**Hand-over note: beginner's FPV camera quadcopter**

I visited a hobby retail chain. They want a small ready-to-fly quadcopter with a fixed forward camera and a live picture on the phone. Their buyers are beginners who fly in parks and hit things.

What they need:
- 50,000 a year.
- 251 mm between diagonally opposite rotor axes, the size class they advertise.
- At most 140 g ready to fly, and at most 65 mm tall on its feet, to suit their carton.
- Total lift of at least 1.5 times the weight.
- One 3.7 V lithium cell, to suit their charger. Hover at 18 W for 0.13 h, about 8 minutes.
- It must survive 25 N sideways on a rotor hub, and 12 N upward on any foot.
- Dry weather, with dust and cut grass.
- If a rotor is blocked, all rotors must stop by themselves.
- The pilot must be able to tell nose from tail in the air.
- Control range of 50 m at 2.4 GHz.
- Battery and microSD card change without tools. Owners replace a propeller with a small screwdriver.

Their phone app fixes two bought items. The camera head is 8.5 mm square with a 7 mm lens barrel. The Wi-Fi video module is 22 × 19.4 × 1 mm and gives off 1 W.

Cost aim: 22 dollars ex works, without handset.

The maker is a mid-sized toy and hobby firm with its own toolroom, moulding hall and assembly lines. It buys from die casters, carbon-fibre cutters, sheet-metal stampers, turning and cold-heading shops, foam and rubber converters, circuit-board assemblers, and motor and battery makers.

**Design reasoning**

**1. What the flight time asks of the rotors**

The 251 mm diagonal puts neighbouring rotors 177.5 mm apart. Propellers of 158 mm leave 19.5 mm between tips. I want them that large because ideal hover power falls as diameter grows. At 30 g a rotor it is about 0.74 W for 158 mm and 1.5 W for 79 mm. Small propellers straight on fast motors would therefore roughly double the 18 W and halve the flight time.

**2. Brushed motors and one gear stage**

- Brushless motors could turn large propellers directly, but each needs a three-phase controller. One transistor and a diode switch a brushed motor. The 22 dollar aim decides for brushed.
- A coreless motor of 8.5 × 20 mm gives 1.2 mN m at 33,600 rpm and 2 A. Through 69 to 11 teeth at 90%, that is 1.2 × 6.27 × 0.9 = 6.8 mN m at about 5,350 rpm.
- I estimate that the propeller takes 6.1 mN m there and lifts 0.53 N. Four lift 2.12 N against 0.120 × 9.81 = 1.18 N of weight, a ratio of 1.8.

**3. The motor stands beside the shaft**

End to end, the 37 mm shaft and 20 mm motor, with 3.6 mm of hub dome above and 9.6 mm for leads and foot below, come to about 70 mm. That breaks the 65 mm limit. Side by side at 12 mm centres they overlap by 13.4 mm, and the craft is 57 mm tall. The motor's tail then hangs inside the leg, which guards it.

**4. A rotor shaft that survives a wall**

- The bearings (2 × 5 × 2.5 mm, shielded against dust) sit 10.4 mm apart. A knock at the hub acts 20.45 mm above the upper one.
- Unaided, that bearing would see 25 × (20.45 + 10.4) / 10.4 = 74 N, against a static rating of about 50 N.
- So the shell's collar has a 2.8 mm hole round the 1.99 mm shaft. After 0.4 mm of sideways movement the collar takes part of the load. I estimate 39 N is left on the worst bearing.
- Even without the collar, the shaft sees 25 × 20.45 / 0.774 = 660 MPa, which hardened 420 stainless steel carries, as it yields at about 1,300 MPa.
- Thrust pulls an E-clip against the lower bearing. At rest the wheel's hub lies on the upper one, with 0.15 mm of end play.

**5. The cover is the frame**

- A carbon X-plate with 12 × 1.5 mm arms adds 2 × 251 × 12 × 1.5 mm³, about 14 g, and the craft still needs a cover. That nearly uses up the mass allowance and adds cost. I let a 1 mm ABS upper shell carry everything.
- Its arms, about 16 mm wide, are open channels, which twist easily: J is about 10 mm⁴. The lower shell's plate closes them. Eight tongues an arm stand in pockets at the rib ends and carry shear. A perfect box would reach about 1,100 mm⁴; play in the pockets takes some of that back.
- Ribs behind the visible skin are about 0.6 mm thick, to avoid sink marks.

**6. A separate drive carrier at each corner**

A PA6 carrier holds both bearings and the motor, so one moulding sets the gear centres, and a drive can be run on the bench. The two rear corners are the front ones turned round. Carriers and legs therefore need two hands each, not four.

**7. Cell, tail door and power plug**

- 18 W × 0.13 h / 3.7 V = 0.63 Ah. A 750 mAh pouch leaves 16% in reserve. At 25C it can give 18.8 A; the craft peaks at 12.5 A.
- A lid along the belly would carry the whole cell on its hinge and latch in every landing. With a tail door, a holder screwed to the lower shell carries the cell, and the door closes only the end of the bay. The bay is 26 mm wide and 8.8 mm high for a 25 × 8 mm cell, so 0.8 mm is left for swelling.
- The door swings down 90 degrees on two pins and latches without tools. A keyed 15 A plug enters from below. Pulling it cuts all power.

**8. Camera under the nose**

The head and video module sit in their own black housing, 9.3 mm above the ground. Louvres are meant to carry off the module's 1 W; whether it stays under 85 °C in hover and on the ground must be measured. Firmware switches the module off after 90 s with the rotors still.

**9. Board and leads**

- The 50 × 44 mm flight board hangs under the roof with its parts facing down, so every plug is reachable until the belly closes. Two ribs beside the rear bosses take the push of the battery plug, and stiffen the bosses against its pull.
- Shunts measure each motor's current. The controller limits it to 3 A and stops all four motors if one stays there for half a second.
- At low throttle that limit misses a blocked rotor: at 2 A the motor turns 4.2 W of its 7.4 W into motion, so its winding has about (7.4 − 4.2) / 2² = 0.8 Ω, and blocked it draws 3 A only from 3 × 0.8 = 2.4 V up. So the firmware must also stop all four motors when one draws, for half a second, over twice what a turning one is measured to draw at the same pulse width. This second stop isn't in the model yet.
- That tells the two apart. At full speed the motor generates 4.2 / 2 = 2.1 V against the supply, and its current falls with the square of speed. At 1.2 V it turns at 43% of full speed and draws 2 × 0.43² = 0.37 A, since 0.37 × 0.8 + 0.43 × 2.1 = 1.2 V; blocked it draws 1.2 / 0.8 = 1.5 A. At 2.4 V the two are 1.1 A and 3 A. Friction, left out here, narrows the gap near idle.
- Motor leads rise inside the leg, pass the gears behind a fence and run through pinching notches in the arm. Motor plugs have two ways and lamp plugs three, so a lamp cannot go into a motor socket.
- The aerial is a quarter-wave wire: 300 / 2.44 / 4 = 31 mm.

**10. Telling nose from tail**

Propellers are black in front and white behind. The lamps are white in front and red behind.

**Making, at 50,000 a year**

- Injection moulding: shells, holder, door, camera housing and legs in ABS; carriers, motor cups and pinions in PA6; main gears in acetal; propellers in PP, which fills their 0.75 mm trailing edges.
- The upper shell parts along its rim, with one slide for the card slot.
- Rotor shafts: cold-headed with their knurl, grooved, cross-drilled, hardened and ground.
- Foot pads: die-cut from 1 mm EPDM.
- Flight board: four-layer FR4, placed and reflowed.
- Bought: motors, bearings, clips, pins, lamps, plugs, cell, memory card, camera, video module and 43 tapping screws.

**Assembly**

1. Press the wheel on the shaft and the bearings into the carrier. Slide the shaft through and fit the clip.
2. Press pinion and cup on the motor, and push it into the carrier.
3. Lay the upper shell on its back. Screw in the drives, press in the lamps, screw in the board, and plug in and lay the leads.
4. Fit camera and video module in their housing. Screw that and the holder to the lower shell.
5. Connect the flat cable while the belly is 40 mm away, then close and screw it.
6. Add legs and pads, then propellers by colour and hand, each with one cross screw.
7. Slide in card and cell, set the door in place shut, pin it and plug in.

For service, a propeller comes off with its one screw. A motor comes out on its carrier, after propeller, leg and belly are off.

**Check against the brief**

- 251 mm diagonal: met.
- Mass: met by estimate, 120 g; to be weighed.
- Height: met, 57 mm.
- Lift: 1.8 times the weight by estimate; to be tested.
- 3.7 V single cell: met.
- 18 W and 0.13 h in hover: the cell suffices by calculation; to be tested.
- 25 N on a hub: to be tested. The bearing margin is thin, and I expect the pod to twist by several degrees. If a bearing dents, the collar's hole must be narrower.
- 12 N on a foot: to be tested. I estimate that the foot lifts about 3 mm. The stress at the arm's root is to be worked out first.
- Dust and grass: to be tested. The bearings are shielded, but the vents and open legs that cool the motors leave the gears unsealed. If these jam, both openings need a mesh.
- Blocked rotor: missed below 2.4 V until the firmware has the second stop; then to be tested at all throttles, and near idle first. By calculation the second stop sees it at 1.2 V, and both do from 2.4 V up, see 9.
- Nose from tail, 50 m range: to be tested.
- Battery without tools, propeller with a screwdriver: met.
- Card without tools: to be tested. Its end lies about 0.6 mm inside the flank, so a fingernail must work the socket's push-push catch. If it can't, the flank needs a finger notch.
- Camera and video module: both fit, the lens in a 7.2 mm bore and the 19.4 mm module in 19.7 mm of height. The live picture is to be tested with the app.
- 50,000 a year: met by the processes chosen. At a minute a shot, one cavity makes 50,000 shells in 833 h; parts used four times need four cavities to keep pace.
- 22 dollars: not costed; parts, moulding and labour must be added up before release. Brushed motors, one frame moulding and shared hands serve it.

The battery plug hangs 6.7 mm below the holder's floor, where grass can catch it and cut all power. That stays open: the plug needs a guard on the holder, which isn't drawn yet.

design.py (build123d, millimetres) builds the pieces and their assembly, and ends with product, the parts list, where each made piece names the folder of its shop programs. Its other words: bodies: what moves as one, the first standing still; joins: how the copies of a body hold; joints: a tree, each at 0 in the pose drawn; after: joints that move first; holds_by: the pair that keeps a setting, or hand, or load; stops: copies that meet at the end of a range; couples: gears, screws, belts and cables; cables: drawn only; order: each copy with the way it comes from, and how far; show: about six seconds of the product at work; limbs: a latch, tab or flap that bends as part of its piece; yearly: how many are made in a year; spec: the ratings, loads, sizes and flows of such a product; drives: what moves each axis; balances: it walks, flies, swims or balances. Part 1 of 2:

FILE: design.py
"""X to the nose, Y to the left, Z up from the floor."""
import math
from functools import cache

from build123d import *


# ---- Layout
DIAGONAL = 251
ROTOR = round(DIAGONAL / 2 / math.sqrt(2), 2)  # x and y of each rotor axis
CORNERS = {"front left": (1, 1), "front right": (1, -1), "rear right": (-1, -1), "rear left": (-1, 1)}
BLADE_ANGLES = {"front left": 128, "front right": 40, "rear right": 136, "rear left": 54}
WALL, RIB, DRAFT = 1.0, 0.9, 1.5
THIN_RIB, RIB_DRAFT = 0.6, 0.55  # behind the glossy skin, so that it does not sink
SHUT_OFF = 3  # the least lean of an edge along which the mould's halves shut on each other
CORNER_R = WALL / 2  # inside, where two walls meet
PLAY, CLOSE_PLAY = 0.2, 0.1  # between mouldings that nest, and between those that key each other
CRUSH = 0.1  # by which a rib or slit cup bites on each side of what it holds

# ---- Screws, all tapping: diameter, length, pilot, clearance hole
BODY_SCREW = (1.4, 5, 1.1, 1.6)
CARRIER_SCREW = (1.4, 4, 1.1, 1.6)
HUB_SCREW = (1.2, 7, 0.9, 1.4)
LEG_SCREW = (*HUB_SCREW[:2], 0.95, 1.4)  # the same screw, in a wider pilot for ABS
BOSS_D, TIP_ROOM = 2.8, 0.55

# ---- Upper shell
CROWN, CROWN_R, BEVEL, BEVEL_R = 40.3, 850, 1.4, 1.2
RIM = 30.4
NOSE, NOSE_CORNER, NOSE_R = 52, 34, 50
WAIST_APEX, WAIST_R = 0.6, 40
FLANK_SAG = (50, 24.5, 22)  # half length, lowest height, where the curve turns
VISOR_SAG = (38, 19.6, 18)  # at the nose
# A pod's sizes count from its rotor: u toward nose or tail, v outboard.
POD_U, POD_V = (-16.5, 14), (-14.5, 16.5)
POD_R, ARM_R, ARM_MOUTH = 5, 4, -4.4
SHOULDER_R, SKIRT_V, SKIRT_R, SEAM = 6.5, 7, 2.5, 25.3
COLLAR = [(7.25, 34.4), (6.6, 39.3, 1.2), (4.2, 39.6, 0.6), (2.9, 42.7, 0.4)]  # radius, height, edge radius
COLLAR_ROOM = [(6.1, 33), (5.6, 38.4), (3.4, 38.6), (2.2, 41.7)]
COLLAR_R, COLLAR_HOLE = 0.8, 2.8
VENT_CIRCLE, VENT_SIZE, VENT_R, VENT_EDGE_R = 10.1, 2.7, 0.6, 0.3
CARD_X, CARD_Z, CARD_SLOT = 1.5, 31.9, (11.5, 1.4)  # for microSD
# Along an arm: s from the pod toward the body, t across toward the flank
ARM_START, ARM_ANGLE = (78.3, 79.4), 50
ARM_RIBS, RIB_DEPTH, NECK_RIB, NECK_DEPTH = (6, 19, 32, 45), 3, 0, 4.3
ARM_SCREWS, LAMP_S, MOTOR_LANE, NOTCH_DEPTH = (12, 62), 25, 3.8, 2.2
TONGUE = (1.0, 4, 2.4)  # thickness, length, height: at both ends of each rib they close the arm to a box
MOTOR_LEAD, LAMP_LEAD, AERIAL_LEAD, CELL_LEAD, PINCH = 0.7, 0.6, 1.1, 1.8, 0.1  # diameters, and by how much a notch is narrower than its leads
LAMP_Z, LAMP_FLANGE = 33.6, 3.8  # 3 mm lamp

# ---- Lower shell, hidden but for its edge
PROUD = 0.8  # below the rim
FLOOR = RIM - PROUD
ARM_END = 16.7  # from the rotor, along the diagonal
CEILING, BAY_HALF, BAY_RIM, BAY_X = 30, 13, 23.6, (-26.3, 18.1)
FLARE, FLARE_LENGTH = 1.5, 3  # the lead-in at the mouth of the bay
SCREW_SEAT, SPIGOT = 30.9, 0.4
HOLDER_SCREWS = [(x, y) for x in (-22, 13) for y in (-16.4, 16.4)]
CAMERA_SCREWS = [(25, 8.5), (47.8, 10), (47.8, -10)]
EAR_D, EAR = 5.0, 1.5
RIBBON_SLOT = (31, 5, 7)  # x, length, width
SPRUE_PAD = (0, -17.4, BAY_RIM - SPIGOT)

# ---- Battery holder and door
CELL, CELL_HEAD = (45, 25, 8), (2, 23, 6)  # size 802545, and the protection board on its tab end; the bay is 1 longer and 0.8 higher than both
HOLDER_FLOOR, EAR_WEB = 20.2, 8  # a web of this length ties each rear ear to the wall
HINGE_X, HINGE_Z, LUG_R, LUG_Y, GUSSET_X = -30.5, 15.7, 2.5, (11, 14.1), -20
PIN, PIN_KNURL = (1.5, 6), (1.7, 2.5)  # diameter and length
DOOR_T, DOOR_HALF, DOOR_NECK, DOOR_TOP, DOOR_SWING = 1.2, 10.85, 7.8, 29.7, 90
DOOR_RIB, KNUCKLE_R, HEEL, HEEL_ANGLE, STOP_BACK = 3.4, 2.1, 4.4, 35, 3.9
HOLDER_END, KNUCKLE_Y = HINGE_X + DOOR_T / 2 + 0.05, DOOR_NECK - DOOR_RIB
LATCH_T, LATCH_FLEX, LATCH_BITE, LATCH_GAP = 1.2, 7, 1.2, 0.15
LATCH_REACH, LATCH_TIP, LATCH_TAB, LATCH_LIP = 12, 13, 6, 1.5
LATCH_HALF, LATCH_ROOT_HALF = KNUCKLE_Y, 9.2
LATCH_RAMP, LATCH_CREST = 2.4, 0.6  # from the barb's face to the foot and the top of its lead-in

# ---- Camera
LENS_Z, LENS_D, LENS_X, LENS_SINK = 14.9, 7, 50.5, 0.8
HOUSING = [(27.5, 12.6, 2.5), (43, 12.6, 3), (50.4, 4.9, 2)]  # half its plan
HOUSING_BOTTOM, HOUSING_R = 9.3, 1.5
CAMERA_X, CAMERA_SIDE = 41.5, 8.5
VIDEO, VIDEO_SLOT, SLOT_WALL = (22, 19.4, 1), 12, 1.2  # width, height, thickness; the height and wall of its slots
VIDEO_AT = (CAMERA_X - 0.1 - VIDEO[2] / 2, 0, HOUSING_BOTTOM + WALL)
VIDEO_RIBBON, VIDEO_FLEX = (3, 8.5, 1.6, 14.5), (1.2, 16, 4, 11)  # sockets on its back and front: depth, width, height, level
LOUVRE_W, LOUVRE_TOP, LOUVRE_PITCH = 1.6, 26, 3.4

# ---- Flight board, parts facing down
BOARD_Z, BOARD_T = 33, 1.0
BOARD_X, BOARD_HALF, BOARD_WAIST = (-28, 22), 22, (10.5, 12.5, 20.4)
BOARD_SCREWS = [(x, y) for x in (-17, 12.4) for y in (-11, 11)]
BOARD_RIB_PITCH = 2.4  # of the two ribs that flank the rear bosses, next to the battery socket
SOCKET_X, MOTOR_SOCKET_Y, LAMP_SOCKET_Y = {1: 18.4, -1: -24.4}, 18.3, 11.8
SOCKET, SOCKET_PITCH = (4.5, 3, 1.4), 1.2  # Molex Pico-EZmate; each way after the first widens it by the pitch
MOTOR_WAYS, LAMP_WAYS = 2, 3  # a lamp's plug, whose middle way is empty, is too wide for a motor's socket
POWER_AT, POWER_SOCKET, POWER_PITCH, POWER_GRIP = (-8.5, 17.5), (10.2, 5.2, 10), 5, (11, 6, 9.5)  # to the XT30 standard; the grip stands 6.7 below the holder
CARD, CARD_SOCKET, CARD_MOUTH, CARD_END = (11, 15, 0.8), (13.8, 15.9, 1.7), -19.6, -21.2  # to the microSD standard
CARD_OFFSET = 0.42  # the card lies off the middle of its socket
PLUG_GRIP = 0.02  # on each side of a plug or card
RIBBON_X, RIBBON_SOCKET, RIBBON_WAYS, RIBBON_PITCH = 19.2, (4.6, 10.2, 1.2), 10, 0.5
AERIAL_AT, AERIAL_FORK, AERIAL_ANGLE = (-26.3, 0), (-44, 16), 135

# ---- Drive
MODULE, PINION_TEETH, GEAR_TEETH, SHIFT, BACKLASH = 0.3, 11, 69, 0.3, 0.1
CENTRES, MOTOR_ANGLE = MODULE * (PINION_TEETH + GEAR_TEETH) / 2, 143
MOTOR_U, MOTOR_V = CENTRES * math.cos(math.radians(MOTOR_ANGLE)), CENTRES * math.sin(math.radians(MOTOR_ANGLE))
MOTOR_D, MOTOR_L, MOTOR_SHAFT, MOTOR_KNURL = 8.5, 20, 1.0, 1.15  # 8520 coreless motor
DECK = FLOOR + WALL
TUBE_D, TUBE_BOTTOM, SLEEVE_D, SLEEVE_BOTTOM = 8.4, 17.7, 10.4, 23.5
BEARING, BALL = (2, 5, 2.5), 0.8  # MR52ZZ
CARRIER_SCREWS = [(-7.2, -11.4, 0), (4, 12.6, 1.8), (6.6, -10.6, 0)]  # u, v, how far the boss sinks into the deck
DECK_RIB, FENCE_U, FENCE_V, FENCE_T, FENCE_H = (1.2, 3.6), -12.4, (-2.5, 9.2), 0.8, 2.9
LEAD_CLIPS = (6, -1)  # v of the two posts that pinch the motor's leads against the fence
GEAR_Z, GEAR_FACE, GEAR_HUB, GEAR_RIM, SPOKES = 31, 2, (4.2, 5), 9.1, 6
PINION_Z, PINION_FACE = 30.7, 2.6
SHAFT_Z, SHAFT_L, SHAFT_D, KNURL_D, KNURL = 16.2, 37, 1.99, 2.2, (31.3, 35.7)  # journals 2 f6, a slip fit in the bearings
END_PLAY, CLIP_T, GROOVE_D, GROOVE_W = 0.15, 0.4, 1.5, 0.5  # for DIN 6799
CLIP_Z = TUBE_BOTTOM - END_PLAY - CLIP_T
CUP_D, CUP_TOP, CUP_WALL, CUP_SLIT = 9.8, 13.3, 0.75, (2, 6.3)

# ---- Leg
PAD_T, TOE, CAP_BOTTOM, LEG_WALL, SOLE_R = 1.0, 4.6, 22.3, 1.15, 1.6
CUP_BOTTOM = PAD_T + LEG_WALL + 0.4  # clear of the leg's floor
# height, upright side, slanted side, outboard face, inboard end, bevel at the upright side, bevel at the slanted side
LEG_ROWS = [(PAD_T, -16.1, -2.6, 15.1, 1.7, 5.0, 2.3), (CAP_BOTTOM, -16.45, 7.2, 16.45, 1.2, 6.0, 2.3)]
LEG_SCREWS, LEG_SEAT, LEG_SPIGOT, LEG_CORE = [(-14.4, 14.4), (11.7, 12.2)], 23.3, 2.3, 32.4

# ---- Propeller; heights from the centre of its dome
HUB_Z, HUB_R, HUB_BOTTOM, NECK_R, NECK_BOTTOM, CROSS_Z = 51.5, 5.3, -4.7, 2.2, -8.3, -1.7
# radius, leading edge y and z, trailing edge y and z, thickness
BLADE = [(2, 4.3, 0, -2.6, -2.6, 1.8), (4.5, 4.9, 0.2, -4.4, -3.05, 1.75), (7, 5.5, 0.4, -6.2, -3.5, 1.7), (12, 6.7, 0.9, -9.5, -4.6, 1.6), (17, 7.6, 1.2, -12.2, -5.5, 1.5),
         (21, 7.5, 1.3, -12.3, -5.5, 1.5), (26, 6.9, 1.2, -11.0, -4.7, 1.4), (35, 5.8, 1.1, -9.0, -3.4, 1.3), (45, 5.1, 1.0, -7.1, -2.2, 1.25),
         (55, 4.5, 0.9, -5.4, -1.3, 1.2), (65, 4.1, 0.8, -3.9, -0.6, 1.15), (73, 3.9, 0.7, -2.9, -0.1, 1.15), (79, 3.7, 0.6, -2.4, 0.1, 1.1)]
TIP_R, ROOT_R, HUB_EDGE_R = 2.5, 0.7, 0.5
CAMBER = 0.055  # of the chord
TRAILING_T = 0.75  # the thinnest edge that fills
HUB_SEAT, HUB_HEAD_D = 3.0, 2.5  # the cross screw's head bears so far from the axis

UP = (Align.CENTER, Align.CENTER, Align.MIN)
DOWN = (Align.CENTER, Align.CENTER, Align.MAX)
FAR = 150


def slope(degrees):
    return math.tan(math.radians(degrees))


def roof(x):
    """Height of the shell's top."""
    return CROWN - x * x / (2 * CROWN_R)


def on_arm(s, t=0):
    c, n = math.cos(math.radians(ARM_ANGLE)), math.sin(math.radians(ARM_ANGLE))
    return ARM_START[0] - s * c - t * n, ARM_START[1] - s * n + t * c


def on_pod(u, v):
    return ROTOR + u, ROTOR + v


def all_corners(x, y):
    return [(sx * x, sy * y) for sx, sy in CORNERS.values()]


SHELL_SCREWS = [xy for s in ARM_SCREWS for xy in all_corners(*on_arm(s))]


def rounded(corners):
    """A face through corners (x, y) or (x, y, radius)."""
    with BuildSketch() as face:
        Polygon(*[c[:2] for c in corners], align=None)
        for x, y, *radius in corners:
            if radius:
                fillet(face.vertices().sort_by_distance((x, y, 0))[0], radius[0])
    return face.sketch


def turned(profile):
    """A solid about Z from corners (radius, z) or (radius, z, edge radius)."""
    with BuildPart() as solid:
        with BuildSketch(Plane.XZ):
            add(rounded(profile))
        revolve(axis=Axis.Z)
    return solid.part


def post(x, y, start, end, d):
    """A drafted boss with diameter d at its free end, start, that grows toward its root, end."""
    root = d / 2 + abs(end - start) * slope(RIB_DRAFT)
    return Solid.make_cone(d / 2, root, abs(end - start), Plane((x, y, start), z_dir=(0, 0, end - start)))


def pin(x, y, start, end, d):
    return Solid.make_cylinder(d / 2, abs(end - start), Plane((x, y, start), z_dir=(0, 0, end - start)))


def recesses(places, face, spigot=BOSS_D):
    """Seats in an upper face for the spigots of the bosses that it is screwed to."""
    return [pin(x, y, face - SPIGOT, face + 1, spigot + PLAY) for x, y in places]


def pilot(x, y, mouth, seat, screw, cored_to=0):
    """The hole for a screw whose head bears at height seat, with its lead-in; under a face that shows it is cored on to the wall."""
    r, tip = screw[2] / 2, seat + screw[1]
    top = max(tip + TIP_ROOM, cored_to)
    return turned([(0, mouth - 0.1), (r + 0.3, mouth - 0.1), (r, mouth + 0.25), (r, tip), (r - (top - tip) * slope(DRAFT), top), (0, top)]).moved(Location((x, y, 0)))


def under(sag, level):
    """All that lies below a rim which dips in the middle on three arcs."""
    half, low, turn = sag
    knee = low + (level - low) * turn / half
    with BuildSketch() as face:
        with BuildLine():
            dip = ThreePointArc((-turn, knee), (0, low), (turn, knee))
            for side in (-1, 1):
                TangentArc((side * turn, knee), (side * half, level), tangent=side * (dip % (side > 0)))
            Polyline((half, level), (FAR, level), (FAR, -10), (-FAR, -10), (-FAR, level), (-half, level))
        make_face()
    return face.sketch


@cache
def below_flank(lift=0):
    with BuildPart() as solid:
        with BuildSketch(Plane.XZ):
            with Locations((0, lift)):
                add(under(FLANK_SAG, RIM))
        extrude(amount=FAR, both=True)
    return solid.part


@cache
def below_rim():
    """All that lies below the upper shell's rim: flanks, visor and pod skirts."""
    with BuildPart() as visor:
        with BuildSketch(Plane.YZ.offset(NOSE - 7)):
            with Locations((0, RIM)):
                Rectangle(2 * VISOR_SAG[0], 30)
            add(under(VISOR_SAG, RIM + 0.1), mode=Mode.SUBTRACT)
        extrude(amount=FAR)
    inner = ROTOR + SKIRT_V
    with BuildPart() as solid:
        add(below_flank())
        add(visor.part, mode=Mode.SUBTRACT)
        with BuildSketch(Plane.YZ):
            add(rounded([(inner - 4, RIM + 3), (inner - 4, RIM + 0.05), (inner - 0.3, RIM + 0.05, SKIRT_R), (inner, SEAM), (FAR + 1, SEAM), (FAR + 1, RIM + 3)]))
            mirror(about=Plane.YZ)
        extrude(amount=FAR + 1, both=True, mode=Mode.SUBTRACT)
    return solid.part


@cache
def plan(inset):
    """The shell's outline at the rim."""
    quarter = [(NOSE, NOSE_CORNER, NOSE_R), (*on_pod(ARM_MOUTH, POD_V[0]), ARM_R), (*on_pod(POD_U[1], POD_V[0]), POD_R),
               on_pod(POD_U[1], POD_V[1]), on_pod(POD_U[0], POD_V[1]), (*on_pod(POD_U[0], ARM_MOUTH), ARM_R)]
    left = quarter + [(0, WAIST_APEX, WAIST_R)] + [(-x, y, *r) for x, y, *r in reversed(quarter)]
    with BuildSketch() as face:
        add(rounded(left + [(-x, -y, *r) for x, y, *r in left]))
        offset(amount=-inset, kind=Kind.INTERSECTION)
    return face.sketch


def creases(part, above):
    """The edges above a height, and off the planes of symmetry, at which two faces meet at an angle."""
    normals = {}
    for face in part.faces():
        for edge in face.edges():
            if (middle := edge @ 0.5).Z > above and min(middle.X, middle.Y) > 1:
                normals.setdefault(edge, []).append(face.normal_at(middle))
    return [e for e, n in normals.items() if n[0].get_angle(n[-1]) > 10]


@cache
def skin(inset):
    """The front left quarter of the shell's solid body, so far inside its outer face."""
    base = VISOR_SAG[1] - 2 - inset
    with BuildPart() as body:
        with BuildSketch(Plane.XY.offset(base)):
            add(plan(inset - (RIM - base) * slope(DRAFT)))
        extrude(amount=CROWN + 2 - base, taper=DRAFT)
        with Locations((-inset, -inset, 0)):
            Box(FAR, FAR, FAR, align=Align.MIN, mode=Mode.INTERSECT)
        with Locations((0, 0, CROWN - CROWN_R)):
            Cylinder(CROWN_R - inset, 2 * FAR, rotation=(90, 0, 0), mode=Mode.INTERSECT)
        fillet(body.edges().filter_by_position(Axis.Z, RIM, CROWN).sort_by(Axis.Y)[-1], SHOULDER_R - inset)
        if inset:
            fillet(creases(body.part, base + 1), BEVEL + WALL - inset)
        else:
            chamfer(creases(body.part, base + 1), BEVEL)
            fillet(creases(body.part, base + 1), BEVEL_R)
    return body.part


def closed(profile):
    return [(0, profile[0][1]), *profile, (0, profile[-1][1])]


@cache
def wall_places():
    """Where the front left arm's ribs meet its two side walls, with X pointing into the arm."""
    outline, places = plan(WALL).wire(), []
    for inside in [Vector(on_arm(s, t)) for s in ARM_RIBS for t in (-5, 5)]:
        spot = outline.closest_points(inside)[0]
        places.append(Location(spot, math.degrees(math.atan2((inside - spot).Y, (inside - spot).X))))
    return places


def notch(width, depth):
    """A slot that pinches leads, with a flared mouth at y = 0."""
    half = [(width / 2 + 0.4, -0.1), (width / 2 + 0.02, 0.5), (width / 2 - 0.02, depth)]
    return rounded(half + [(-x, y) for x, y in reversed(half)])


def notched_rib(x, y, angle, length, notches, depth=RIB_DEPTH):
    """A rib that hangs from the roof, square to the leads that run at angle; notches are (place, width)."""
    with BuildPart() as rib:
        with BuildSketch(Plane.XY.offset(depth + 2)):
            Rectangle(THIN_RIB + 4 * slope(RIB_DRAFT), length)
        extrude(amount=-depth - 2, taper=RIB_DRAFT)
        with BuildSketch(Plane.YZ):
            for place, width in notches:
                with Locations((place, 0)):
                    add(notch(width, NOTCH_DEPTH))
        extrude(amount=1, both=True, mode=Mode.SUBTRACT)
    return rib.part.moved(Location((x, y, roof(x) - WALL - depth), angle))


def web(start, end):
    """A thin rib from the roof down to just above the carrier, which leads the arm's load past the pod's inboard corner."""
    way = Vector(end) - Vector(start)
    with BuildPart() as rib:
        with BuildSketch(Plane((*start, DECK + 0.7), x_dir=way, z_dir=(0, 0, 1))):
            Rectangle(way.length, THIN_RIB, align=(Align.MIN, Align.CENTER))
        extrude(amount=CROWN - DECK, taper=-RIB_DRAFT)
    return rib.part


def tongue_pocket():
    """Three thin walls that stand on a side wall at x = 0 and take a tongue of the lower shell."""
    deep, long, high = PLAY + TONGUE[0] + CLOSE_PLAY / 2, TONGUE[1] + CLOSE_PLAY, CROWN - DECK
    end = long / 2 + THIN_RIB + 0.1
    with BuildPart() as pocket:
        with BuildSketch(Plane.XY.offset(DECK)):
            add(rounded([(-WALL / 2, -end), (deep + THIN_RIB, -end, THIN_RIB), (deep + THIN_RIB, end, THIN_RIB), (-WALL / 2, end)]))
        extrude(amount=high, taper=-RIB_DRAFT)
    with BuildPart() as room:
        with BuildSketch(Plane.XY.offset(DECK)):
            Rectangle(2 * deep, long)
        extrude(amount=high, taper=RIB_DRAFT)
    return pocket.part, room.part


def arm_fittings():
    """Ribs with wire notches, the tongues' pockets, the lamp's pocket and the bosses of the front left arm and pod."""
    pocket, room = tongue_pocket()
    with BuildPart() as fittings:
        for s in ARM_RIBS:
            add(notched_rib(*on_arm(s), ARM_ANGLE, 26, [(MOTOR_LANE, 2 * MOTOR_LEAD - PINCH), *[(0, 2 * LAMP_LEAD - PINCH)] * (s > LAMP_S)]))
        add(notched_rib(*on_arm(NECK_RIB), ARM_ANGLE, 20, [(MOTOR_LANE, 2 * MOTOR_LEAD - PINCH)], NECK_DEPTH))  # braces the two corners where the pod begins
        (u0, v0, _), _, (u1, _, _) = CARRIER_SCREWS
        add([web(on_pod(u1, v0 - 0.2), on_pod(u0, v0 - 0.2)), web(on_pod(u0, v0), on_arm(ARM_RIBS[0] - 2, -5.3))])
        with Locations(*wall_places()):
            add(pocket)
            add(room, mode=Mode.SUBTRACT)
        x, y = on_arm(LAMP_S)
        add(post(x, y, LAMP_Z - 1, CROWN, LAMP_FLANGE + 2 * THIN_RIB))
        add(pin(x, y, LAMP_Z - 2, LAMP_Z, LAMP_FLANGE - 0.04), mode=Mode.SUBTRACT)
        with BuildSketch(Plane((x, y, LAMP_Z - 2)).rotated((0, 0, ARM_ANGLE))):
            Circle(LAMP_FLANGE / 2 - 0.15)
            Rectangle(4, 2.2, align=(Align.MAX, Align.CENTER))
        extrude(amount=10, taper=0.5, mode=Mode.SUBTRACT)
        for s in ARM_SCREWS:
            add(post(*on_arm(s), SCREW_SEAT + WALL, CROWN, BOSS_D))
        for u, v, sunk in CARRIER_SCREWS:
            add(post(*on_pod(u, v), DECK - sunk, CROWN, BOSS_D))
        for u, v in LEG_SCREWS:
            add([post(*on_pod(u, v), SEAM, CROWN, BOSS_D), pin(*on_pod(u, v), SEAM - SPIGOT, SEAM + 1, LEG_SPIGOT)])
        add(skin(WALL / 2), mode=Mode.INTERSECT)
    return fittings.part


def card_slot():
    with BuildPart() as slot:
        with BuildSketch(Plane.XZ.offset(-CARD_MOUTH)):
            with Locations((CARD_X, CARD_Z)):
                RectangleRounded(*CARD_SLOT, 0.3)
        extrude(amount=FAR)
    return slot.part


def board_ribs():
    """Two ribs from flank to flank, level with the rear bosses: the board lies on them, and they carry the battery plug's push and pull."""
    x, seat = abs(BOARD_SCREWS[0][0]), BOARD_Z + BOARD_T
    with BuildPart() as ribs:
        with BuildSketch(Plane.XY.offset(CROWN)):
            with Locations((x, 0)):
                with GridLocations(BOARD_RIB_PITCH, 1, 2, 1):
                    Rectangle(THIN_RIB + 2 * WALL * slope(RIB_DRAFT), 2 * NOSE_CORNER)
        extrude(amount=seat - CROWN, taper=RIB_DRAFT)
        add(skin(WALL / 2), mode=Mode.INTERSECT)
        mirror(about=Plane.XZ)
        mirror(about=Plane.YZ, mode=Mode.REPLACE)
    return ribs.part


def shell_quarter():
    holes = [pilot(*on_arm(s), SCREW_SEAT + WALL, SCREW_SEAT, BODY_SCREW, roof(on_arm(s)[0]) - WALL) for s in ARM_SCREWS]
    holes += [pilot(*on_pod(u, v), DECK - sunk, FLOOR - sunk, CARRIER_SCREW, roof(ROTOR + u) - WALL - 0.7 * (v > 0)) for u, v, sunk in CARRIER_SCREWS]
    holes += [pilot(*on_pod(u, v), SEAM - SPIGOT, LEG_SEAT, LEG_SCREW, LEG_CORE) for u, v in LEG_SCREWS]
    with BuildSketch() as vent:
        RegularPolygon(VENT_SIZE, 3)
        fillet(vent.vertices(), VENT_R)
    with BuildPart() as quarter:
        add(skin(0))
        with Locations((ROTOR, ROTOR)):
            add(turned(closed(COLLAR)))
        fillet(quarter.edges(Select.NEW), COLLAR_R)
        with Locations((ROTOR, ROTOR)):
            add(turned(closed(COLLAR_ROOM)), mode=Mode.SUBTRACT)
        add(skin(WALL), mode=Mode.SUBTRACT)
        add(below_rim(), mode=Mode.SUBTRACT)
        with BuildSketch(Plane.XY.offset(GEAR_Z + GEAR_FACE)):
            with Locations((ROTOR, ROTOR)):
                with PolarLocations(VENT_CIRCLE, 4, 45):
                    add(vent.sketch)
        extrude(amount=12, mode=Mode.SUBTRACT)
        fillet([e for e in quarter.edges(Select.LAST) if all(v.Z > roof(v.X) - WALL / 2 for v in e.vertices())], VENT_EDGE_R)
        add(arm_fittings())
        add(holes + [pin(ROTOR, ROTOR, GEAR_Z, HUB_Z, COLLAR_HOLE)], mode=Mode.SUBTRACT)
    return quarter.part


@cache
def make_upper_shell():
    with BuildPart() as shell:
        add(shell_quarter())
        mirror(about=Plane.XZ)
        add(shell.part.mirror(Plane.XZ).mirror(Plane.YZ))  # the rear half is the front one turned round
        with Locations((-FLANK_SAG[0], 0, RIM)):  # no visor at the tail, where the cell goes in
            Box(30, 2 * ROTOR - 30, 20, align=(Align.MAX, Align.CENTER, Align.MAX), mode=Mode.SUBTRACT)
        add([post(x, y, BOARD_Z + BOARD_T, roof(x) - WALL / 2, BOSS_D) for x, y in BOARD_SCREWS])
        add(board_ribs())
        add(notched_rib(*AERIAL_FORK, AERIAL_ANGLE, 4, [(0, AERIAL_LEAD - PINCH)]).split(Plane.XY.offset(roof(AERIAL_FORK[0]) - WALL / 2), Keep.BOTTOM))
        add([pilot(x, y, BOARD_Z + BOARD_T, BOARD_Z, BODY_SCREW, roof(x) - WALL) for x, y in BOARD_SCREWS] + [card_slot()], mode=Mode.SUBTRACT)
    return shell.part


def bay_plan(half, rear, front):
    """The bay's outline, flared toward the tail."""
    side = [(front, half), (BAY_X[0] + FLARE_LENGTH, half), (BAY_X[0], half + FLARE), *[(rear, half + FLARE)] * (rear < BAY_X[0])]
    return rounded(side + [(x, -y) for x, y in reversed(side)])


def tunnel(grow, start=20):
    """The channel that runs along the belly, for the cell and the camera housing."""
    with BuildPart() as solid:
        with BuildSketch(Plane.XY.offset(CEILING + grow)):
            add(bay_plan(BAY_HALF + 1.1 * grow, -FAR - 2, FAR + 2))
        extrude(amount=start - CEILING - grow, taper=-1)
        fillet(solid.edges().group_by(Axis.Z)[-1].filter_by(Axis.Y, reverse=True), CORNER_R + grow)
    return solid.part


def tongue():
    """Stands on the lower shell's edge, beside a wall at x = 0."""
    with BuildPart() as solid:
        with BuildSketch(Plane.XY.offset(DECK - 0.7)):
            with Locations((PLAY + TONGUE[0] / 2 + 0.02, 0)):
                Rectangle(TONGUE[0] - 0.02, TONGUE[1] + 0.02)
        extrude(amount=TONGUE[2] + 0.7, taper=1)
        chamfer(solid.edges().group_by(Axis.Z)[-1].filter_by(Axis.X), 0.5)
    return solid.part


def cell_stop():
    """The wall across the bay's front end, rounded into the ceiling."""
    side = [(WALL / 2 - 0.02, BAY_RIM), (WALL / 2 + 0.05, CEILING, CORNER_R), (1.5 * WALL, CEILING), (1.5 * WALL, CEILING + WALL / 2)]
    with BuildPart() as stop:
        with BuildSketch(Plane.XZ):
            with Locations((BAY_X[1] + WALL / 2, 0)):
                add(rounded(side + [(-x, z, *r) for x, z, *r in reversed(side)]))
        extrude(amount=BAY_HALF + WALL / 2, both=True)
    return stop.part


def past_arm_ends(reach):
    """The four corners that lie nearer to a rotor than reach, along its diagonal."""
    with BuildSketch() as corners:
        with PolarLocations(DIAGONAL / 2 - reach, 4, 45):
            Rectangle(60, 60, align=(Align.MIN, Align.CENTER))
    return corners.sketch


@cache
def make_lower_shell():
    cups, lamps = SHELL_SCREWS, all_corners(*on_arm(LAMP_S))
    top = SCREW_SEAT + WALL
    with BuildPart() as below_plate:  # the bay's side walls and the holder's bosses
        with BuildSketch(Plane.XY.offset(FLOOR)):
            add(bay_plan(BAY_HALF + WALL + 0.35, BAY_X[0], BAY_X[1] + WALL))
            with Locations(*[(x, y - math.copysign(1.5, y)) for x, y in HOLDER_SCREWS]):
                SlotCenterToCenter(3, BOSS_D + 0.4, rotation=90)
        extrude(amount=BAY_RIM - FLOOR, taper=1)
        add(below_flank(WALL / 2 - PROUD), mode=Mode.INTERSECT)
    with BuildPart() as shell:
        add(below_flank(WALL - PROUD))
        add(tunnel(WALL))
        fillet([e for e in shell.edges(Select.NEW) if abs(e.center().X) < FAR - 1], CORNER_R)
        add([post(x, y, top, FLOOR - 2, BOSS_D + 2.1) for x, y in cups] + [post(x, y, LAMP_Z - 1.1, FLOOR - 2, 5.1) for x, y in lamps])
        add([post(x, y, BAY_RIM + 4.6, BAY_RIM - 1, BOSS_D + 2) for x, y in HOLDER_SCREWS])
        add(below_flank(-PROUD), mode=Mode.SUBTRACT)
        with BuildSketch(Plane.XY.offset(BAY_RIM - 2)):
            add(plan(WALL + PLAY))
            add(past_arm_ends(ARM_END), mode=Mode.SUBTRACT)
        extrude(amount=15, mode=Mode.INTERSECT)
        add(below_plate.part)
        add(tunnel(0), mode=Mode.SUBTRACT)
        left = [place * tongue() for place in wall_places()]
        front = left + [t.mirror(Plane.XZ) for t in left]
        add(front + [t.rotate(Axis.Z, 180) for t in front])
        add(cell_stop())
        add([pin(x, y, BAY_RIM - SPIGOT, BAY_RIM + 0.05, BOSS_D) for x, y in HOLDER_SCREWS] + [pin(*SPRUE_PAD, BAY_RIM + WALL / 2, BOSS_D + 0.4)]
            + [pin(x, y, CEILING - SPIGOT, CEILING + WALL / 2, BOSS_D) for x, y in CAMERA_SCREWS]
            + [post(x, y, CEILING + 4, CEILING + WALL / 2, BOSS_D) for x, y in CAMERA_SCREWS])
        add([pin(x, y, FLOOR - 3, SCREW_SEAT, BOSS_D + 0.2) for x, y in cups] + [pin(x, y, FLOOR - 3, LAMP_Z, 3.3) for x, y in lamps], mode=Mode.SUBTRACT)
        add([pin(x, y, FLOOR, top + 1, BODY_SCREW[3]) for x, y in cups]
            + [pilot(x, y, BAY_RIM - SPIGOT, BAY_RIM - EAR + 1, BODY_SCREW) for x, y in HOLDER_SCREWS]
            + [pilot(x, y, CEILING - SPIGOT, CEILING - EAR + 1, BODY_SCREW) for x, y in CAMERA_SCREWS], mode=Mode.SUBTRACT)
        with BuildSketch(Plane.XY.offset(BAY_RIM)):
            with Locations((POWER_AT[0], POWER_AT[1] - POWER_SOCKET[1] / 2 - 0.3)):  # the battery socket's notch
                RectangleRounded(POWER_SOCKET[0] + 0.6, 12, 0.3, align=(Align.CENTER, Align.MIN))
            with Locations((RIBBON_SLOT[0], 0)):
                RectangleRounded(*RIBBON_SLOT[1:], 1)
            with Locations((HINGE_X - DOOR_T / 2 - LATCH_REACH - LATCH_GAP, 0)):  # the latch's window
                Rectangle(3.6, 2 * LATCH_HALF + 3, align=(Align.MIN, Align.CENTER))
        extrude(amount=10, mode=Mode.SUBTRACT)
    return shell.part


def hinge_bore(d, side, start):
    return Solid.make_cylinder(d / 2, 40, Plane((HINGE_X, side * start, HINGE_Z), z_dir=(0, side, 0)))


def round_hinge(radius, angle):
    """The point (x, z) at an angle from +X toward +Z about the hinge."""
    return HINGE_X + radius * math.cos(math.radians(angle)), HINGE_Z + radius * math.sin(math.radians(angle))


def door_stop():
    """The block behind the left hinge on whose flat face the heel lands."""
    inner, face, back = KNUCKLE_R + 0.25, HEEL_ANGLE + DOOR_SWING, HINGE_X - STOP_BACK
    top, foot = round_hinge(HEEL + 0.1, face), round_hinge(inner, 160)
    with BuildPart() as block:
        with BuildSketch(Plane.XZ):
            Polygon(round_hinge(inner, face), top, (back, top[1]), (back, foot[1]), foot, align=None)
        extrude(amount=-LUG_Y[1])
        with BuildSketch(Plane.XY.offset(HINGE_Z)):
            Polygon((HINGE_X, DOOR_NECK + 0.3), (HINGE_X, LUG_Y[1] - 0.3), (HINGE_X - LUG_R, LUG_Y[1] - 0.3), (back, LUG_Y[1] - 1.7), (back, DOOR_NECK + 0.3), align=None)
        extrude(amount=HEEL, mode=Mode.INTERSECT)
    return block.part


def hinge_lug():
    """The left lug with its gusset and the door's stop."""
    rear, top, floor = HINGE_X - LUG_R, HINGE_Z + HEEL, HOLDER_FLOOR + WALL - 0.1
    with BuildPart() as lug:
        with BuildSketch(Plane.XZ):
            add(rounded([(rear - 0.1, top), (rear + 0.02, HINGE_Z - 2 * LUG_R + 0.2, LUG_R), (GUSSET_X, HOLDER_FLOOR + 0.1), (GUSSET_X, floor),
                         (BAY_X[0], floor), (HOLDER_END, top)]))
        extrude(amount=-LUG_Y[1] - 1)
        with BuildSketch(Plane.YZ):
            lean = 10 * slope(0.6)
            Polygon((LUG_Y[0], HOLDER_FLOOR + 1), (LUG_Y[0] + lean, HOLDER_FLOOR - 9), (LUG_Y[1] - lean, HOLDER_FLOOR - 9), (LUG_Y[1], HOLDER_FLOOR + 1), align=None)
        extrude(amount=FAR, both=True, mode=Mode.INTERSECT)
        add(door_stop())
    return lug.part


def bay_lip():
    """The floor runs out in a ramp that lifts the cell into the bay; its end stops the shut door."""
    top, drop = HOLDER_FLOOR + WALL, FLARE - 0.2
    with BuildPart() as lip:
        with BuildSketch(Plane.XZ):
            Polygon((BAY_X[0] + 0.5, top), (BAY_X[0], top), (HOLDER_END, top - drop), (HOLDER_END, HOLDER_FLOOR - drop), (BAY_X[0] + 0.5, HOLDER_FLOOR), align=None)
        extrude(amount=LUG_Y[0] + 0.5, both=True)
        with BuildSketch(Plane.XY.offset(HINGE_Z)):  # two notches for the heels to swing in
            with Locations(*[(HINGE_X, side * (DOOR_NECK + 3)) for side in (-1, 1)]):
                RectangleRounded(5.4, 6, 0.5)
        extrude(amount=10, mode=Mode.SUBTRACT)
    return lip.part


@cache
def make_battery_holder():
    half = BAY_HALF + WALL + 0.2
    with BuildPart() as holder:
        with BuildSketch(Plane.XY.offset(BAY_RIM)):
            add(bay_plan(half, HOLDER_END, BAY_X[1] + WALL))
        extrude(amount=HOLDER_FLOOR - BAY_RIM, taper=1)
        with BuildSketch(Plane.XY.offset(BAY_RIM)):
            with Locations(*[(x, y - math.copysign(2, y)) for x, y in HOLDER_SCREWS]):
                SlotCenterToCenter(4, EAR_D, rotation=90)
            x, y = HOLDER_SCREWS[1]
            Polygon((x + 1, y + EAR_D / 2 - 0.3), (x + EAR_WEB, half - 0.2), (x + EAR_WEB, 0.2 - half), (x + 1, 0.3 - y - EAR_D / 2), align=None)
        extrude(amount=-EAR)
        with BuildSketch(Plane.XY.offset(BAY_RIM)):
            add(bay_plan(half - WALL, HOLDER_END, BAY_X[1]))
        extrude(amount=HOLDER_FLOOR + WALL - BAY_RIM, taper=1, mode=Mode.SUBTRACT)
        split(bisect_by=Plane.YZ.offset(BAY_X[0] + 0.1))
        add([hinge_lug(), hinge_lug().mirror(Plane.XZ), bay_lip()])
        add(recesses(HOLDER_SCREWS, BAY_RIM), mode=Mode.SUBTRACT)
        add([pin(x, y, BAY_RIM - EAR - 0.1, BAY_RIM, BODY_SCREW[3]) for x, y in HOLDER_SCREWS]
            + [hinge_bore(PIN[0], side, LUG_Y[0] - 1) for side in (-1, 1)], mode=Mode.SUBTRACT)
        with BuildSketch(Plane.XY.offset(HOLDER_FLOOR - 1)):  # cooling slots
            with Locations((BAY_X[1] - CELL[0] / 2 + 1, 0)):
                with GridLocations(6, 1, 5, 1):
                    SlotOverall(16, 2.5, rotation=90)
        extrude(amount=3, mode=Mode.SUBTRACT)
    return holder.part


def under_latch():
    """Corners (x, z) from the foot of the latch's finger tab, along the arm and down the door's back."""
    back, underside = HINGE_X - DOOR_T / 2, DOOR_TOP - LATCH_T
    return [(back - LATCH_TIP + 1.3, DOOR_TOP - LATCH_TAB), (back - LATCH_TIP + 1.5, underside + 0.15), (back - 0.15, underside - 0.1), (back, HOLDER_FLOOR + 2)]


def latch_plan():
    """The latch narrows from its root to its tab."""
    back = HINGE_X - DOOR_T / 2
    neck, end = back - LATCH_REACH + LATCH_RAMP, back - LATCH_TIP - LATCH_LIP
    side = [(HINGE_X, LATCH_ROOT_HALF), (back - 0.2, LATCH_ROOT_HALF - 0.1), (neck, LATCH_HALF), (end, LATCH_HALF - (neck - end) * slope(SHUT_OFF), 0.6)]
    return rounded(side + [(x, -y, *r) for x, y, *r in reversed(side)])


def door_latch():
    """A tapered spring arm with a barb, and a finger tab whose lip pulls it down."""
    back = HINGE_X - DOOR_T / 2
    barb, tip, foot = back - LATCH_REACH, back - LATCH_TIP, DOOR_TOP - LATCH_TAB
    with BuildPart() as latch:
        with BuildSketch(Plane.XZ):
            Polygon((HINGE_X, HOLDER_FLOOR + 2), (HINGE_X, DOOR_TOP), (barb + LATCH_RAMP, DOOR_TOP + 0.1), (barb + LATCH_CREST, CEILING + LATCH_BITE), (barb, CEILING + LATCH_BITE),
                    (barb, DOOR_TOP + 0.05), (tip, DOOR_TOP), (tip, foot + LATCH_T + 0.1), (tip - LATCH_LIP, foot + LATCH_T), (tip - LATCH_LIP, foot + 0.05),
                    *under_latch(), align=None)
        extrude(amount=DOOR_HALF, both=True)
        with BuildSketch(Plane.XY.offset(HINGE_Z)):
            add(latch_plan())
        extrude(amount=20, mode=Mode.INTERSECT)
    return latch.part


@cache
def make_battery_door():
    """A ribbed plate on two knuckles, with two heels that stop it open."""
    shoulder, rib_y, heel_y = HINGE_Z + HEEL + 1.4, DOOR_NECK - DOOR_RIB / 2, (DOOR_NECK + 0.3 + DOOR_HALF) / 2
    with BuildPart() as door:
        with BuildSketch(Plane.YZ.offset(HINGE_X)):
            side = [(KNUCKLE_Y, HINGE_Z + 2.8, 1), (KNUCKLE_Y, HINGE_Z), (DOOR_NECK, HINGE_Z), (DOOR_NECK, shoulder), (DOOR_HALF, shoulder, 1), (DOOR_HALF, DOOR_TOP, 1.5)]
            add(rounded(side + [(-y, z, *r) for y, z, *r in reversed(side)]))
        extrude(amount=DOOR_T / 2, both=True)
        for side in (-1, 1):
            with Locations((HINGE_X, side * (DOOR_HALF + KNUCKLE_Y) / 2, HINGE_Z)):
                Cylinder(KNUCKLE_R, DOOR_HALF - KNUCKLE_Y, rotation=(90, 0, 0))
            with BuildSketch(Plane.XZ.offset(side * heel_y)):
                Polygon(*[round_hinge(r, HEEL_ANGLE - turn) for r, turn in ((0, 0), (KNUCKLE_R - 0.02, 95), (HEEL - 0.7, 38), (HEEL, 16), (HEEL, 0))], align=None)
            extrude(amount=DOOR_HALF - heel_y - 0.05, both=True)
            with BuildSketch(Plane.XZ.offset(side * rib_y)):
                Polygon((HINGE_X, HINGE_Z), (HINGE_X, DOOR_TOP - LATCH_T / 2), (HINGE_X - DOOR_T + 0.2, DOOR_TOP - LATCH_T / 2), (HINGE_X - KNUCKLE_R + 0.05, shoulder + 3),
                        (HINGE_X - KNUCKLE_R + 0.05, HINGE_Z), align=None)
            extrude(amount=DOOR_RIB / 2, both=True)
        add(door_latch())
        add([hinge_bore(PIN[0] + 0.2, side, KNUCKLE_Y - 0.1) for side in (-1, 1)], mode=Mode.SUBTRACT)
    return door.part


def housing_body(inset):
    with BuildPart() as body:
        with BuildSketch(Plane.XY.offset(CEILING)):
            add(rounded([(x, -y, r) for x, y, r in HOUSING] + HOUSING[::-1]))
            if inset:
                offset(amount=-inset)
        extrude(amount=HOUSING_BOTTOM + inset - CEILING, taper=1)
        fillet(body.edges().group_by(Axis.Z)[0], HOUSING_R - inset)
    return body.part


def housing_room():
    """The housing's inside. Behind the video board its walls lean more, since the louvres shut off on them."""
    (rear, half, corner), inset = HOUSING[0], WALL + (CEILING - LOUVRE_TOP) * (slope(1) - slope(SHUT_OFF))
    side = [(rear + inset, half - inset, corner - inset), (VIDEO_AT[0] - VIDEO[2] / 2 - SLOT_WALL, half - inset), (VIDEO_AT[0], half + 2), (2 * NOSE, half + 2)]
    with BuildPart() as room:
        with BuildSketch(Plane.XY.offset(CEILING)):
            add(rounded([(x, -y, *r) for x, y, *r in side] + side[::-1]))
        extrude(amount=HOUSING_BOTTOM + WALL - CEILING, taper=SHUT_OFF)
        fillet(room.edges().group_by(Axis.Z)[0], CORNER_R)
        add(housing_body(WALL), mode=Mode.INTERSECT)
    return room.part


def lens_bore():
    """The lens's opening with its countersunk ring."""
    r = LENS_D / 2 + 0.1
    return turned(closed([(r, -2), (r, -LENS_SINK), (r + LENS_SINK, 0), (r + LENS_SINK, 40)])).moved(Location((LENS_X, 0, LENS_Z), (0, 90, 0)))


def louvres():
    """Slots up the rear wall and both sides, behind the video board."""
    rear, half = HOUSING[0][:2]
    places = [Location((rear, LOUVRE_PITCH * k)) for k in (-2, -1, 0, 1)] + [Location((rear + 4.6 + LOUVRE_PITCH * k, side * half), 90) for k in (0, 1) for side in (-1, 1)]
    with BuildPart() as slots:
        with BuildSketch(Plane.XY.offset(HOUSING_BOTTOM - 1)):
            with Locations(*places):
                Rectangle(4.6, LOUVRE_W + 0.3)
        extrude(amount=LOUVRE_TOP - HOUSING_BOTTOM + 1, taper=1)
    return slots.part


@cache
def make_camera_housing():
    floor, cheek_top = HOUSING_BOTTOM + WALL / 2, LENS_Z + CAMERA_SIDE / 2
    with BuildPart() as ribs:  # closed slots that wedge the video board's edges, and a cradle whose two ribs bite on the camera
        with BuildSketch(Plane.XY.offset(floor)):
            with Locations((VIDEO_AT[0], 0)):
                with GridLocations(1, VIDEO[0] + 0.4, 1, 2):
                    Rectangle(VIDEO[2] + 2 * SLOT_WALL, 4)
        extrude(amount=VIDEO_SLOT, taper=RIB_DRAFT)
        with BuildSketch(Plane.XY.offset(VIDEO_AT[2])):
            with Locations((VIDEO_AT[0], 0)):
                Rectangle(VIDEO[2] + 0.02, VIDEO[0] - 2 * CRUSH)
        extrude(amount=VIDEO_SLOT, taper=-RIB_DRAFT, mode=Mode.SUBTRACT)
        with BuildSketch(Plane.XY.offset(floor + VIDEO_SLOT - 0.7)):
            with Locations((VIDEO_AT[0], 0)):
                Rectangle(VIDEO[2] + 0.2, VIDEO[0])
        extrude(amount=0.8, taper=-20, mode=Mode.SUBTRACT)
        with BuildSketch(Plane.XY.offset(floor)):
            for side in (-1, 1):
                crest = CAMERA_SIDE / 2 - CRUSH - 0.05
                with Locations((CAMERA_X + 1.7, 0)):
                    add(rounded([(x, side * y) for x, y in [(0.35, crest), (0.6, crest + 0.6), (0.6, crest + 3), (-0.6, crest + 3), (-0.6, crest + 0.6), (-0.35, crest)][::side]]))
        extrude(amount=cheek_top - floor, taper=RIB_DRAFT)
        with BuildSketch(Plane.YZ.offset(CAMERA_X)):
            Polygon((-crest, cheek_top - 1.5), (crest, cheek_top - 1.5), (crest + 0.7, cheek_top + 0.1), (-crest - 0.7, cheek_top + 0.1), align=None)
        extrude(amount=4, mode=Mode.SUBTRACT)
        with Locations((CAMERA_X + 1.7, 0, floor)):
            Box(RIB, CAMERA_SIDE + 2, LENS_Z - CAMERA_SIDE / 2 - floor, align=UP)
        add(housing_body(WALL / 2), mode=Mode.INTERSECT)
    with BuildPart() as housing:
        add(housing_body(0))
        with BuildSketch(Plane.XY.offset(CEILING)):
            for x, y in CAMERA_SCREWS:
                SlotCenterPoint((x + (1 if x < CAMERA_X else -0.7), y - (x > CAMERA_X) * math.copysign(0.7, y)), (x, y), EAR_D)
        extrude(amount=-EAR)
        add(housing_room(), mode=Mode.SUBTRACT)
        add(ribs.part)
        add(recesses(CAMERA_SCREWS, CEILING), mode=Mode.SUBTRACT)
        add([pin(x, y, CEILING - EAR - 0.1, CEILING, BODY_SCREW[3]) for x, y in CAMERA_SCREWS] + [lens_bore(), louvres()], mode=Mode.SUBTRACT)
        with BuildSketch(Plane.XY.offset(HOUSING_BOTTOM - 1)):  # vents in the floor behind the video board
            with Locations((HOUSING[0][0] + 7.4, 0)):
                with GridLocations(3, 1, 3, 1):
                    SlotOverall(16, LOUVRE_W, rotation=90)
        extrude(amount=3, mode=Mode.SUBTRACT)
    return housing.part


def leg_section(z, inset):
    t = (z - LEG_ROWS[0][0]) / (LEG_ROWS[1][0] - LEG_ROWS[0][0])
    _, upright, slanted, outboard, inboard, wide, narrow = [a + t * (b - a) for a, b in zip(*LEG_ROWS)]
    upright, slanted, outboard, inboard = upright + inset, slanted - 1.1 * inset, outboard - inset, inboard + inset
    wide, narrow = wide - 0.6 * inset, narrow - 0.6 * inset
    return rounded([(upright, inboard, 2.8 - inset), (slanted, inboard, 2.8 - inset), (slanted, outboard - narrow, 2), (slanted - narrow, outboard, 2),
                    (upright + wide, outboard, 2), (upright, outboard - wide, 2)])


def leg_body(inset, top=CAP_BOTTOM):
    """The leg as a closed taper, so far inside its outer face."""
    with BuildPart() as body:
        for z in (PAD_T + inset, top):
            with BuildSketch(Plane.XY.offset(z)):
                add(leg_section(z, inset))
        loft(ruled=True)
        fillet(body.edges().group_by(Axis.Z)[0], SOLE_R - inset)
    return body.part


def leg_window():
    """The leg's open side, above the toe; its edge leans, and meets the skirt's at the seam."""
    knee, top = [(SKIRT_V + (z - SEAM) * slope(SHUT_OFF), z) for z in (TOE + 1.2, SEAM + 20)]
    with BuildPart() as window:
        with BuildSketch(Plane.YZ):
            add(rounded([(-FAR, TOE), (SKIRT_V - 2.5, TOE), (*knee, 1.5), top, (-FAR, top[1])]))
        extrude(amount=FAR, both=True)
    return window.part


def cap_plan(inset):
    """The skirt's outline at the seam, run on inboard."""
    grow, bevel = (RIM - SEAM) * slope(DRAFT) - inset, BEVEL - 0.6 * inset
    u0, u1, v = POD_U[0] - grow, POD_U[1] + grow, POD_V[1] + grow
    return rounded([(u0, 0), (u1, 0), *[(*corner, BEVEL_R) for corner in ((u1, v - bevel), (u1 - bevel, v), (u0 + bevel, v), (u0, v - bevel))]])

@cache
def make_leg_a():
    with BuildPart() as leg:
        add(leg_body(0))
        with BuildSketch(Plane.XY.offset(SEAM)):
            add(cap_plan(0))
        extrude(amount=CAP_BOTTOM - SEAM, taper=1)
        add(leg_body(LEG_WALL, SEAM + 0.1), mode=Mode.SUBTRACT)
        add(leg_window(), mode=Mode.SUBTRACT)
        add([pin(u, v, CAP_BOTTOM - 0.01, LEG_SEAT, 2.5) for u, v in LEG_SCREWS] + recesses(LEG_SCREWS, SEAM, LEG_SPIGOT), mode=Mode.SUBTRACT)
        add([pin(u, v, CAP_BOTTOM, SEAM + 1, LEG_SCREW[3]) for u, v in LEG_SCREWS], mode=Mode.SUBTRACT)
    return leg.part


@cache
def make_leg_b():
    with BuildPart() as leg:
        add(make_leg_a())
        mirror(about=Plane.XZ, mode=Mode.REPLACE)
    return leg.part


def pad_outline():
    return leg_section(PAD_T, SOLE_R - 0.6)


def make_foot_pad():
    with BuildPart() as pad:
        with BuildSketch():
            add(pad_outline())
        extrude(amount=PAD_T)
    return pad.part


def crush_ribs(d, wall, mouth, end, count):
    """Ribs on a bore of radius wall that bite on a round part of diameter d, with a ramp at the mouth."""
    crest, ramp = d / 2 - CRUSH, math.copysign(2 * (wall - d / 2 + CRUSH), end - mouth)
    with BuildPart() as ribs:
        add(turned([(wall + 0.02, mouth), (crest, mouth + ramp), (crest, end), (wall + 0.2, end), (wall + 0.2, mouth)]))
        with BuildSketch(Plane.XY.offset(mouth)):
            with PolarLocations(d / 2, count, 180 / count):
                Rectangle(2, d / 8)
        extrude(amount=end - mouth, mode=Mode.INTERSECT)
    return ribs.part


def motor_socket():
    """The room for the 8.5 mm can: four ribs grip it and leave gaps for air."""
    wall = MOTOR_D / 2 + 0.2
    with BuildPart() as room:
        add(turned([(0, SLEEVE_BOTTOM - 1), (wall, SLEEVE_BOTTOM - 1), (wall, FLOOR), (2.3, FLOOR), (2.3, DECK + 0.01), (0, DECK + 0.01)]))
        add(crush_ribs(MOTOR_D, wall, SLEEVE_BOTTOM, FLOOR + 0.5, 4), mode=Mode.SUBTRACT)
    return room.part


def deck_rib(start, screw, radius):
    """A gusset under the deck, from a tube of that radius toward a screw; it ends short of the screw's head."""
    thick, deep = DECK_RIB
    way = Vector(screw) - Vector(start)
    end = way.length - BOSS_D / 2 - 0.3
    with BuildPart() as rib:
        with BuildSketch(Plane((*start, FLOOR), x_dir=way, z_dir=(way.Y, -way.X, 0))):
            Polygon((radius - 0.4, 0.1), (radius - 0.4, -deep), (radius + 1, -deep), (end, -0.8), (end, 0.1), align=None)
        extrude(amount=thick / 2, both=True)
    return rib.part


@cache
def make_carrier_a():
    """Deck, bearing tube and motor sleeve."""
    seat, shoulder, tube, sleeve = BEARING[1] / 2 + 0.05, BEARING[1] / 2 - 0.4, TUBE_D / 2, SLEEVE_D / 2
    (*ring, _), (*cup, sunk), (*third, _) = CARRIER_SCREWS
    with BuildPart() as carrier:
        with BuildSketch(Plane.XY.offset(FLOOR)):
            with Locations((-ROTOR, -ROTOR)):
                add(plan(WALL + PLAY))
                add(past_arm_ends(ARM_END - 0.2), mode=Mode.INTERSECT)
            add(rounded([(-30, -30), (30, -30), (30, 9.8), (8, 9.8, 1), (6.6, 15.2, 2), (1.4, 15.2, 2), (MOTOR_U, 9.8), (-30, 9.8)]), mode=Mode.INTERSECT)
            with Locations((MOTOR_U, MOTOR_V)):
                Circle(sleeve + 0.15)
        extrude(amount=WALL)
        add([post(0, 0, TUBE_BOTTOM, FLOOR + 0.1, 2 * tube), post(MOTOR_U, MOTOR_V, SLEEVE_BOTTOM, FLOOR + 0.1, 2 * sleeve),
             pin(*cup, FLOOR - sunk, FLOOR + 0.1, BOSS_D + 1.9)])
        seat_r = (BOSS_D + CLOSE_PLAY) / 2  # the cup locates the carrier on one boss, and this ring clocks it on another
        add(turned([(seat_r, DECK - 0.1), (seat_r + 0.8, DECK - 0.1), (seat_r + 0.8, DECK + 0.6), (seat_r + 0.25, DECK + 0.6), (seat_r + 0.02, DECK + 0.35)]).moved(Location((*ring, 0))))
        add([deck_rib((0, 0), screw, tube) for screw in (ring, cup, third)] + [deck_rib((MOTOR_U, MOTOR_V), screw, sleeve) for screw in (ring, cup)])
        with BuildSketch(Plane.XY.offset(FLOOR + 0.1).rotated((0, 0, MOTOR_ANGLE))):  # web from tube to sleeve
            with Locations((CENTRES / 2 - 0.4, 0)):
                Rectangle(4, 1.1)
        extrude(amount=SLEEVE_BOTTOM + 1 - FLOOR, taper=0.75)
        with BuildSketch(Plane.XY.offset(DECK)):  # a fence keeps the leads off both gears, and two posts pinch them against it
            with Locations((FENCE_U, sum(FENCE_V) / 2)):
                SlotOverall(FENCE_V[1] - FENCE_V[0], FENCE_T, rotation=90)
            with Locations(*[(FENCE_U - FENCE_T - 2 * MOTOR_LEAD + PINCH, v) for v in LEAD_CLIPS]):
                SlotOverall(2, FENCE_T, rotation=90)
        extrude(amount=FENCE_H)
        add(turned([(0, TUBE_BOTTOM - 1), (seat + 0.3, TUBE_BOTTOM - 1), (seat + 0.3, TUBE_BOTTOM), (seat, TUBE_BOTTOM + 0.3), (seat, TUBE_BOTTOM + BEARING[2]),
                    (shoulder - 0.1, TUBE_BOTTOM + BEARING[2]), (shoulder, DECK - BEARING[2]), (seat, DECK - BEARING[2]), (seat, DECK - 0.3), (seat + 0.3, DECK),
                    (seat + 0.3, DECK + 1), (0, DECK + 1)]), mode=Mode.SUBTRACT)
        add([crush_ribs(BEARING[1], seat, TUBE_BOTTOM + 0.3, TUBE_BOTTOM + BEARING[2] + 0.1, 6), crush_ribs(BEARING[1], seat, DECK - 0.3, DECK - BEARING[2] - 0.1, 6)])
        with Locations((MOTOR_U, MOTOR_V)):
            add(motor_socket(), mode=Mode.SUBTRACT)
        add([pin(u, v, FLOOR - 3, DECK + 1, CARRIER_SCREW[3]) for u, v, _ in CARRIER_SCREWS] + [pin(*cup, DECK - sunk, DECK + 1, BOSS_D + CLOSE_PLAY + 0.04)], mode=Mode.SUBTRACT)
    return carrier.part


@cache
def make_carrier_b():
    with BuildPart() as carrier:
        add(make_carrier_a())
        mirror(about=Plane.XZ, mode=Mode.REPLACE)
    return carrier.part


def cup_slit():
    half, bottom = CUP_SLIT[0] / 2, CUP_SLIT[1]
    with BuildPart() as slit:
        with BuildSketch(Plane.XZ):
            add(rounded([(-half, bottom, 0.5), (half, bottom, 0.5), (half + 0.4, CUP_TOP + 1), (-half - 0.4, CUP_TOP + 1)]))
        extrude(amount=-CUP_D)
    return slit.part


def make_motor_cup():
    """Grips the can's end, and lands on the leg's floor before the motor can leave its socket."""
    out, grip, ledge = CUP_D / 2, MOTOR_D / 2 - CRUSH, FLOOR - MOTOR_L
    with BuildPart() as cup:
        add(turned([(0, CUP_BOTTOM), (out - 1.5, CUP_BOTTOM, 0.8), (out - 0.15, TOE + 2, 6), (out, CUP_TOP), (grip + 0.25, CUP_TOP), (grip, CUP_TOP - 0.6), (grip, ledge),
                    (grip - 0.35, ledge), (grip - 0.4, TOE + 2), (out - 2.2, CUP_BOTTOM + CUP_WALL + 0.1), (0, CUP_BOTTOM + CUP_WALL + 0.1)]))
        add(cup_slit(), mode=Mode.SUBTRACT)
    return cup.part


def toothed(teeth, shift):
    """An involute spur outline of 20 degrees, with a tooth on +X."""
    pitch, angle = MODULE * teeth / 2, math.radians(20)
    base, tip, root = pitch * math.cos(angle), pitch + MODULE * (0.9 + shift), pitch - MODULE * (1.35 - shift)
    thick, start = MODULE * (math.pi / 2 + 2 * shift * math.tan(angle)) - BACKLASH / 2, max(base, root)

    def flank(r, side, k):
        roll = math.acos(min(base / r, 1))
        a = 2 * math.pi * k / teeth + side * (thick / (2 * pitch) + math.tan(angle) - angle - math.tan(roll) + roll)
        return r * math.cos(a), r * math.sin(a)

    edges = []
    for k in range(teeth):
        for side in (-1, 1):
            edges.append(Edge.make_three_point_arc(*[flank(r, side, k) for r in (start, 0.6 * start + 0.4 * tip, tip)]))
            if root < start:
                edges.append(Edge.make_line(flank(root, side, k), flank(start, side, k)))
        edges += [Edge.make_line(flank(tip, -1, k), flank(tip, 1, k)), Edge.make_line(flank(root, 1, k), flank(root, -1, k + 1))]
    return Face(Wire(edges))


def make_main_gear():
    bore, foot = KNURL_D / 2 - CRUSH + 0.01, DECK - GEAR_Z
    with BuildPart() as gear:
        with BuildSketch():
            add(toothed(GEAR_TEETH, -SHIFT))
            Circle(GEAR_RIM, mode=Mode.SUBTRACT)
        extrude(amount=GEAR_FACE)
        with BuildSketch(Plane.XY.offset(0.3)):
            with PolarLocations((GEAR_RIM + 2) / 2, SPOKES):
                Rectangle(GEAR_RIM - 1.2, 1.2)
        extrude(amount=GEAR_FACE - 0.6)
        add(turned([(bore + 0.2, foot), (1.5, foot), (1.5, 0), (GEAR_HUB[0] / 2, 0), (GEAR_HUB[0] / 2 - 0.1, GEAR_HUB[1]), (bore, GEAR_HUB[1]), (bore, foot + 0.4)]))
    return gear.part


def make_pinion():
    bore = MOTOR_SHAFT / 2 - 0.01
    with BuildPart() as pinion:
        with BuildSketch():
            add(toothed(PINION_TEETH, SHIFT))
        extrude(amount=PINION_FACE)
        add(turned([(0, 0), (bore + 0.15, 0), (bore, 0.3), (bore, PINION_FACE), (0, PINION_FACE)]), mode=Mode.SUBTRACT)
    return pinion.part


def shaft_profile(journal, groove=True):
    r, knurl, low, high = journal / 2, KNURL_D / 2, KNURL[0] - SHAFT_Z, KNURL[1] - SHAFT_Z
    top = CLIP_Z + CLIP_T - SHAFT_Z
    cut = [(r, top - GROOVE_W), (GROOVE_D / 2, top - GROOVE_W), (GROOVE_D / 2, top), (r, top)] * groove
    return [(0, 0), (r - 0.2, 0), (r, 0.2), *cut, (r, low), (knurl, low), (knurl, high), (r, high), (r, SHAFT_L - 0.3), (r - 0.2, SHAFT_L), (0, SHAFT_L)]


def make_rotor_shaft():
    with BuildPart() as shaft:
        add(turned(shaft_profile(SHAFT_D)))
        with Locations((0, 0, HUB_Z + CROSS_Z - SHAFT_Z)):
            Cylinder((HUB_SCREW[0] + 0.05) / 2, 4, rotation=(90, 0, 0), mode=Mode.SUBTRACT)
    return shaft.part


def on_camber(row, part):
    """The point (y, z) of a section's middle line at that part of the chord, from the leading edge."""
    _, y0, z0, y1, z1, _ = row
    return y0 + part * (y1 - y0), z0 + part * (z1 - z0) + 4 * CAMBER * (y0 - y1) * part * (1 - part)


def airfoil(row):
    """One closed curve, round at the leading and at the trailing edge."""
    edge = TRAILING_T / 2 / (row[1] - row[3])
    halves = [(1 - 0.3 * edge, 0.35 * TRAILING_T), (1 - 1.2 * edge, 0.5 * TRAILING_T), (0.7, 0.45 * row[5]), (0.4, 0.5 * row[5]), (0.15, 0.47 * row[5]), (0.04, 0.32 * row[5])]
    side = lambda sign: [(row[0], y, z + sign * half) for part, half in halves for y, z in [on_camber(row, part)]]
    points = [(row[0], *row[3:5]), *side(1), (row[0], *row[1:3]), *side(-1)[::-1]]
    steps = [0, 0.6, 1.4, 4.4, 7.4, 9.9, 11.2, 12.1]
    return Face(Wire([Edge.make_spline(points, periodic=True, parameters=steps + [2 * steps[-1] - s for s in steps[-2::-1]])]))
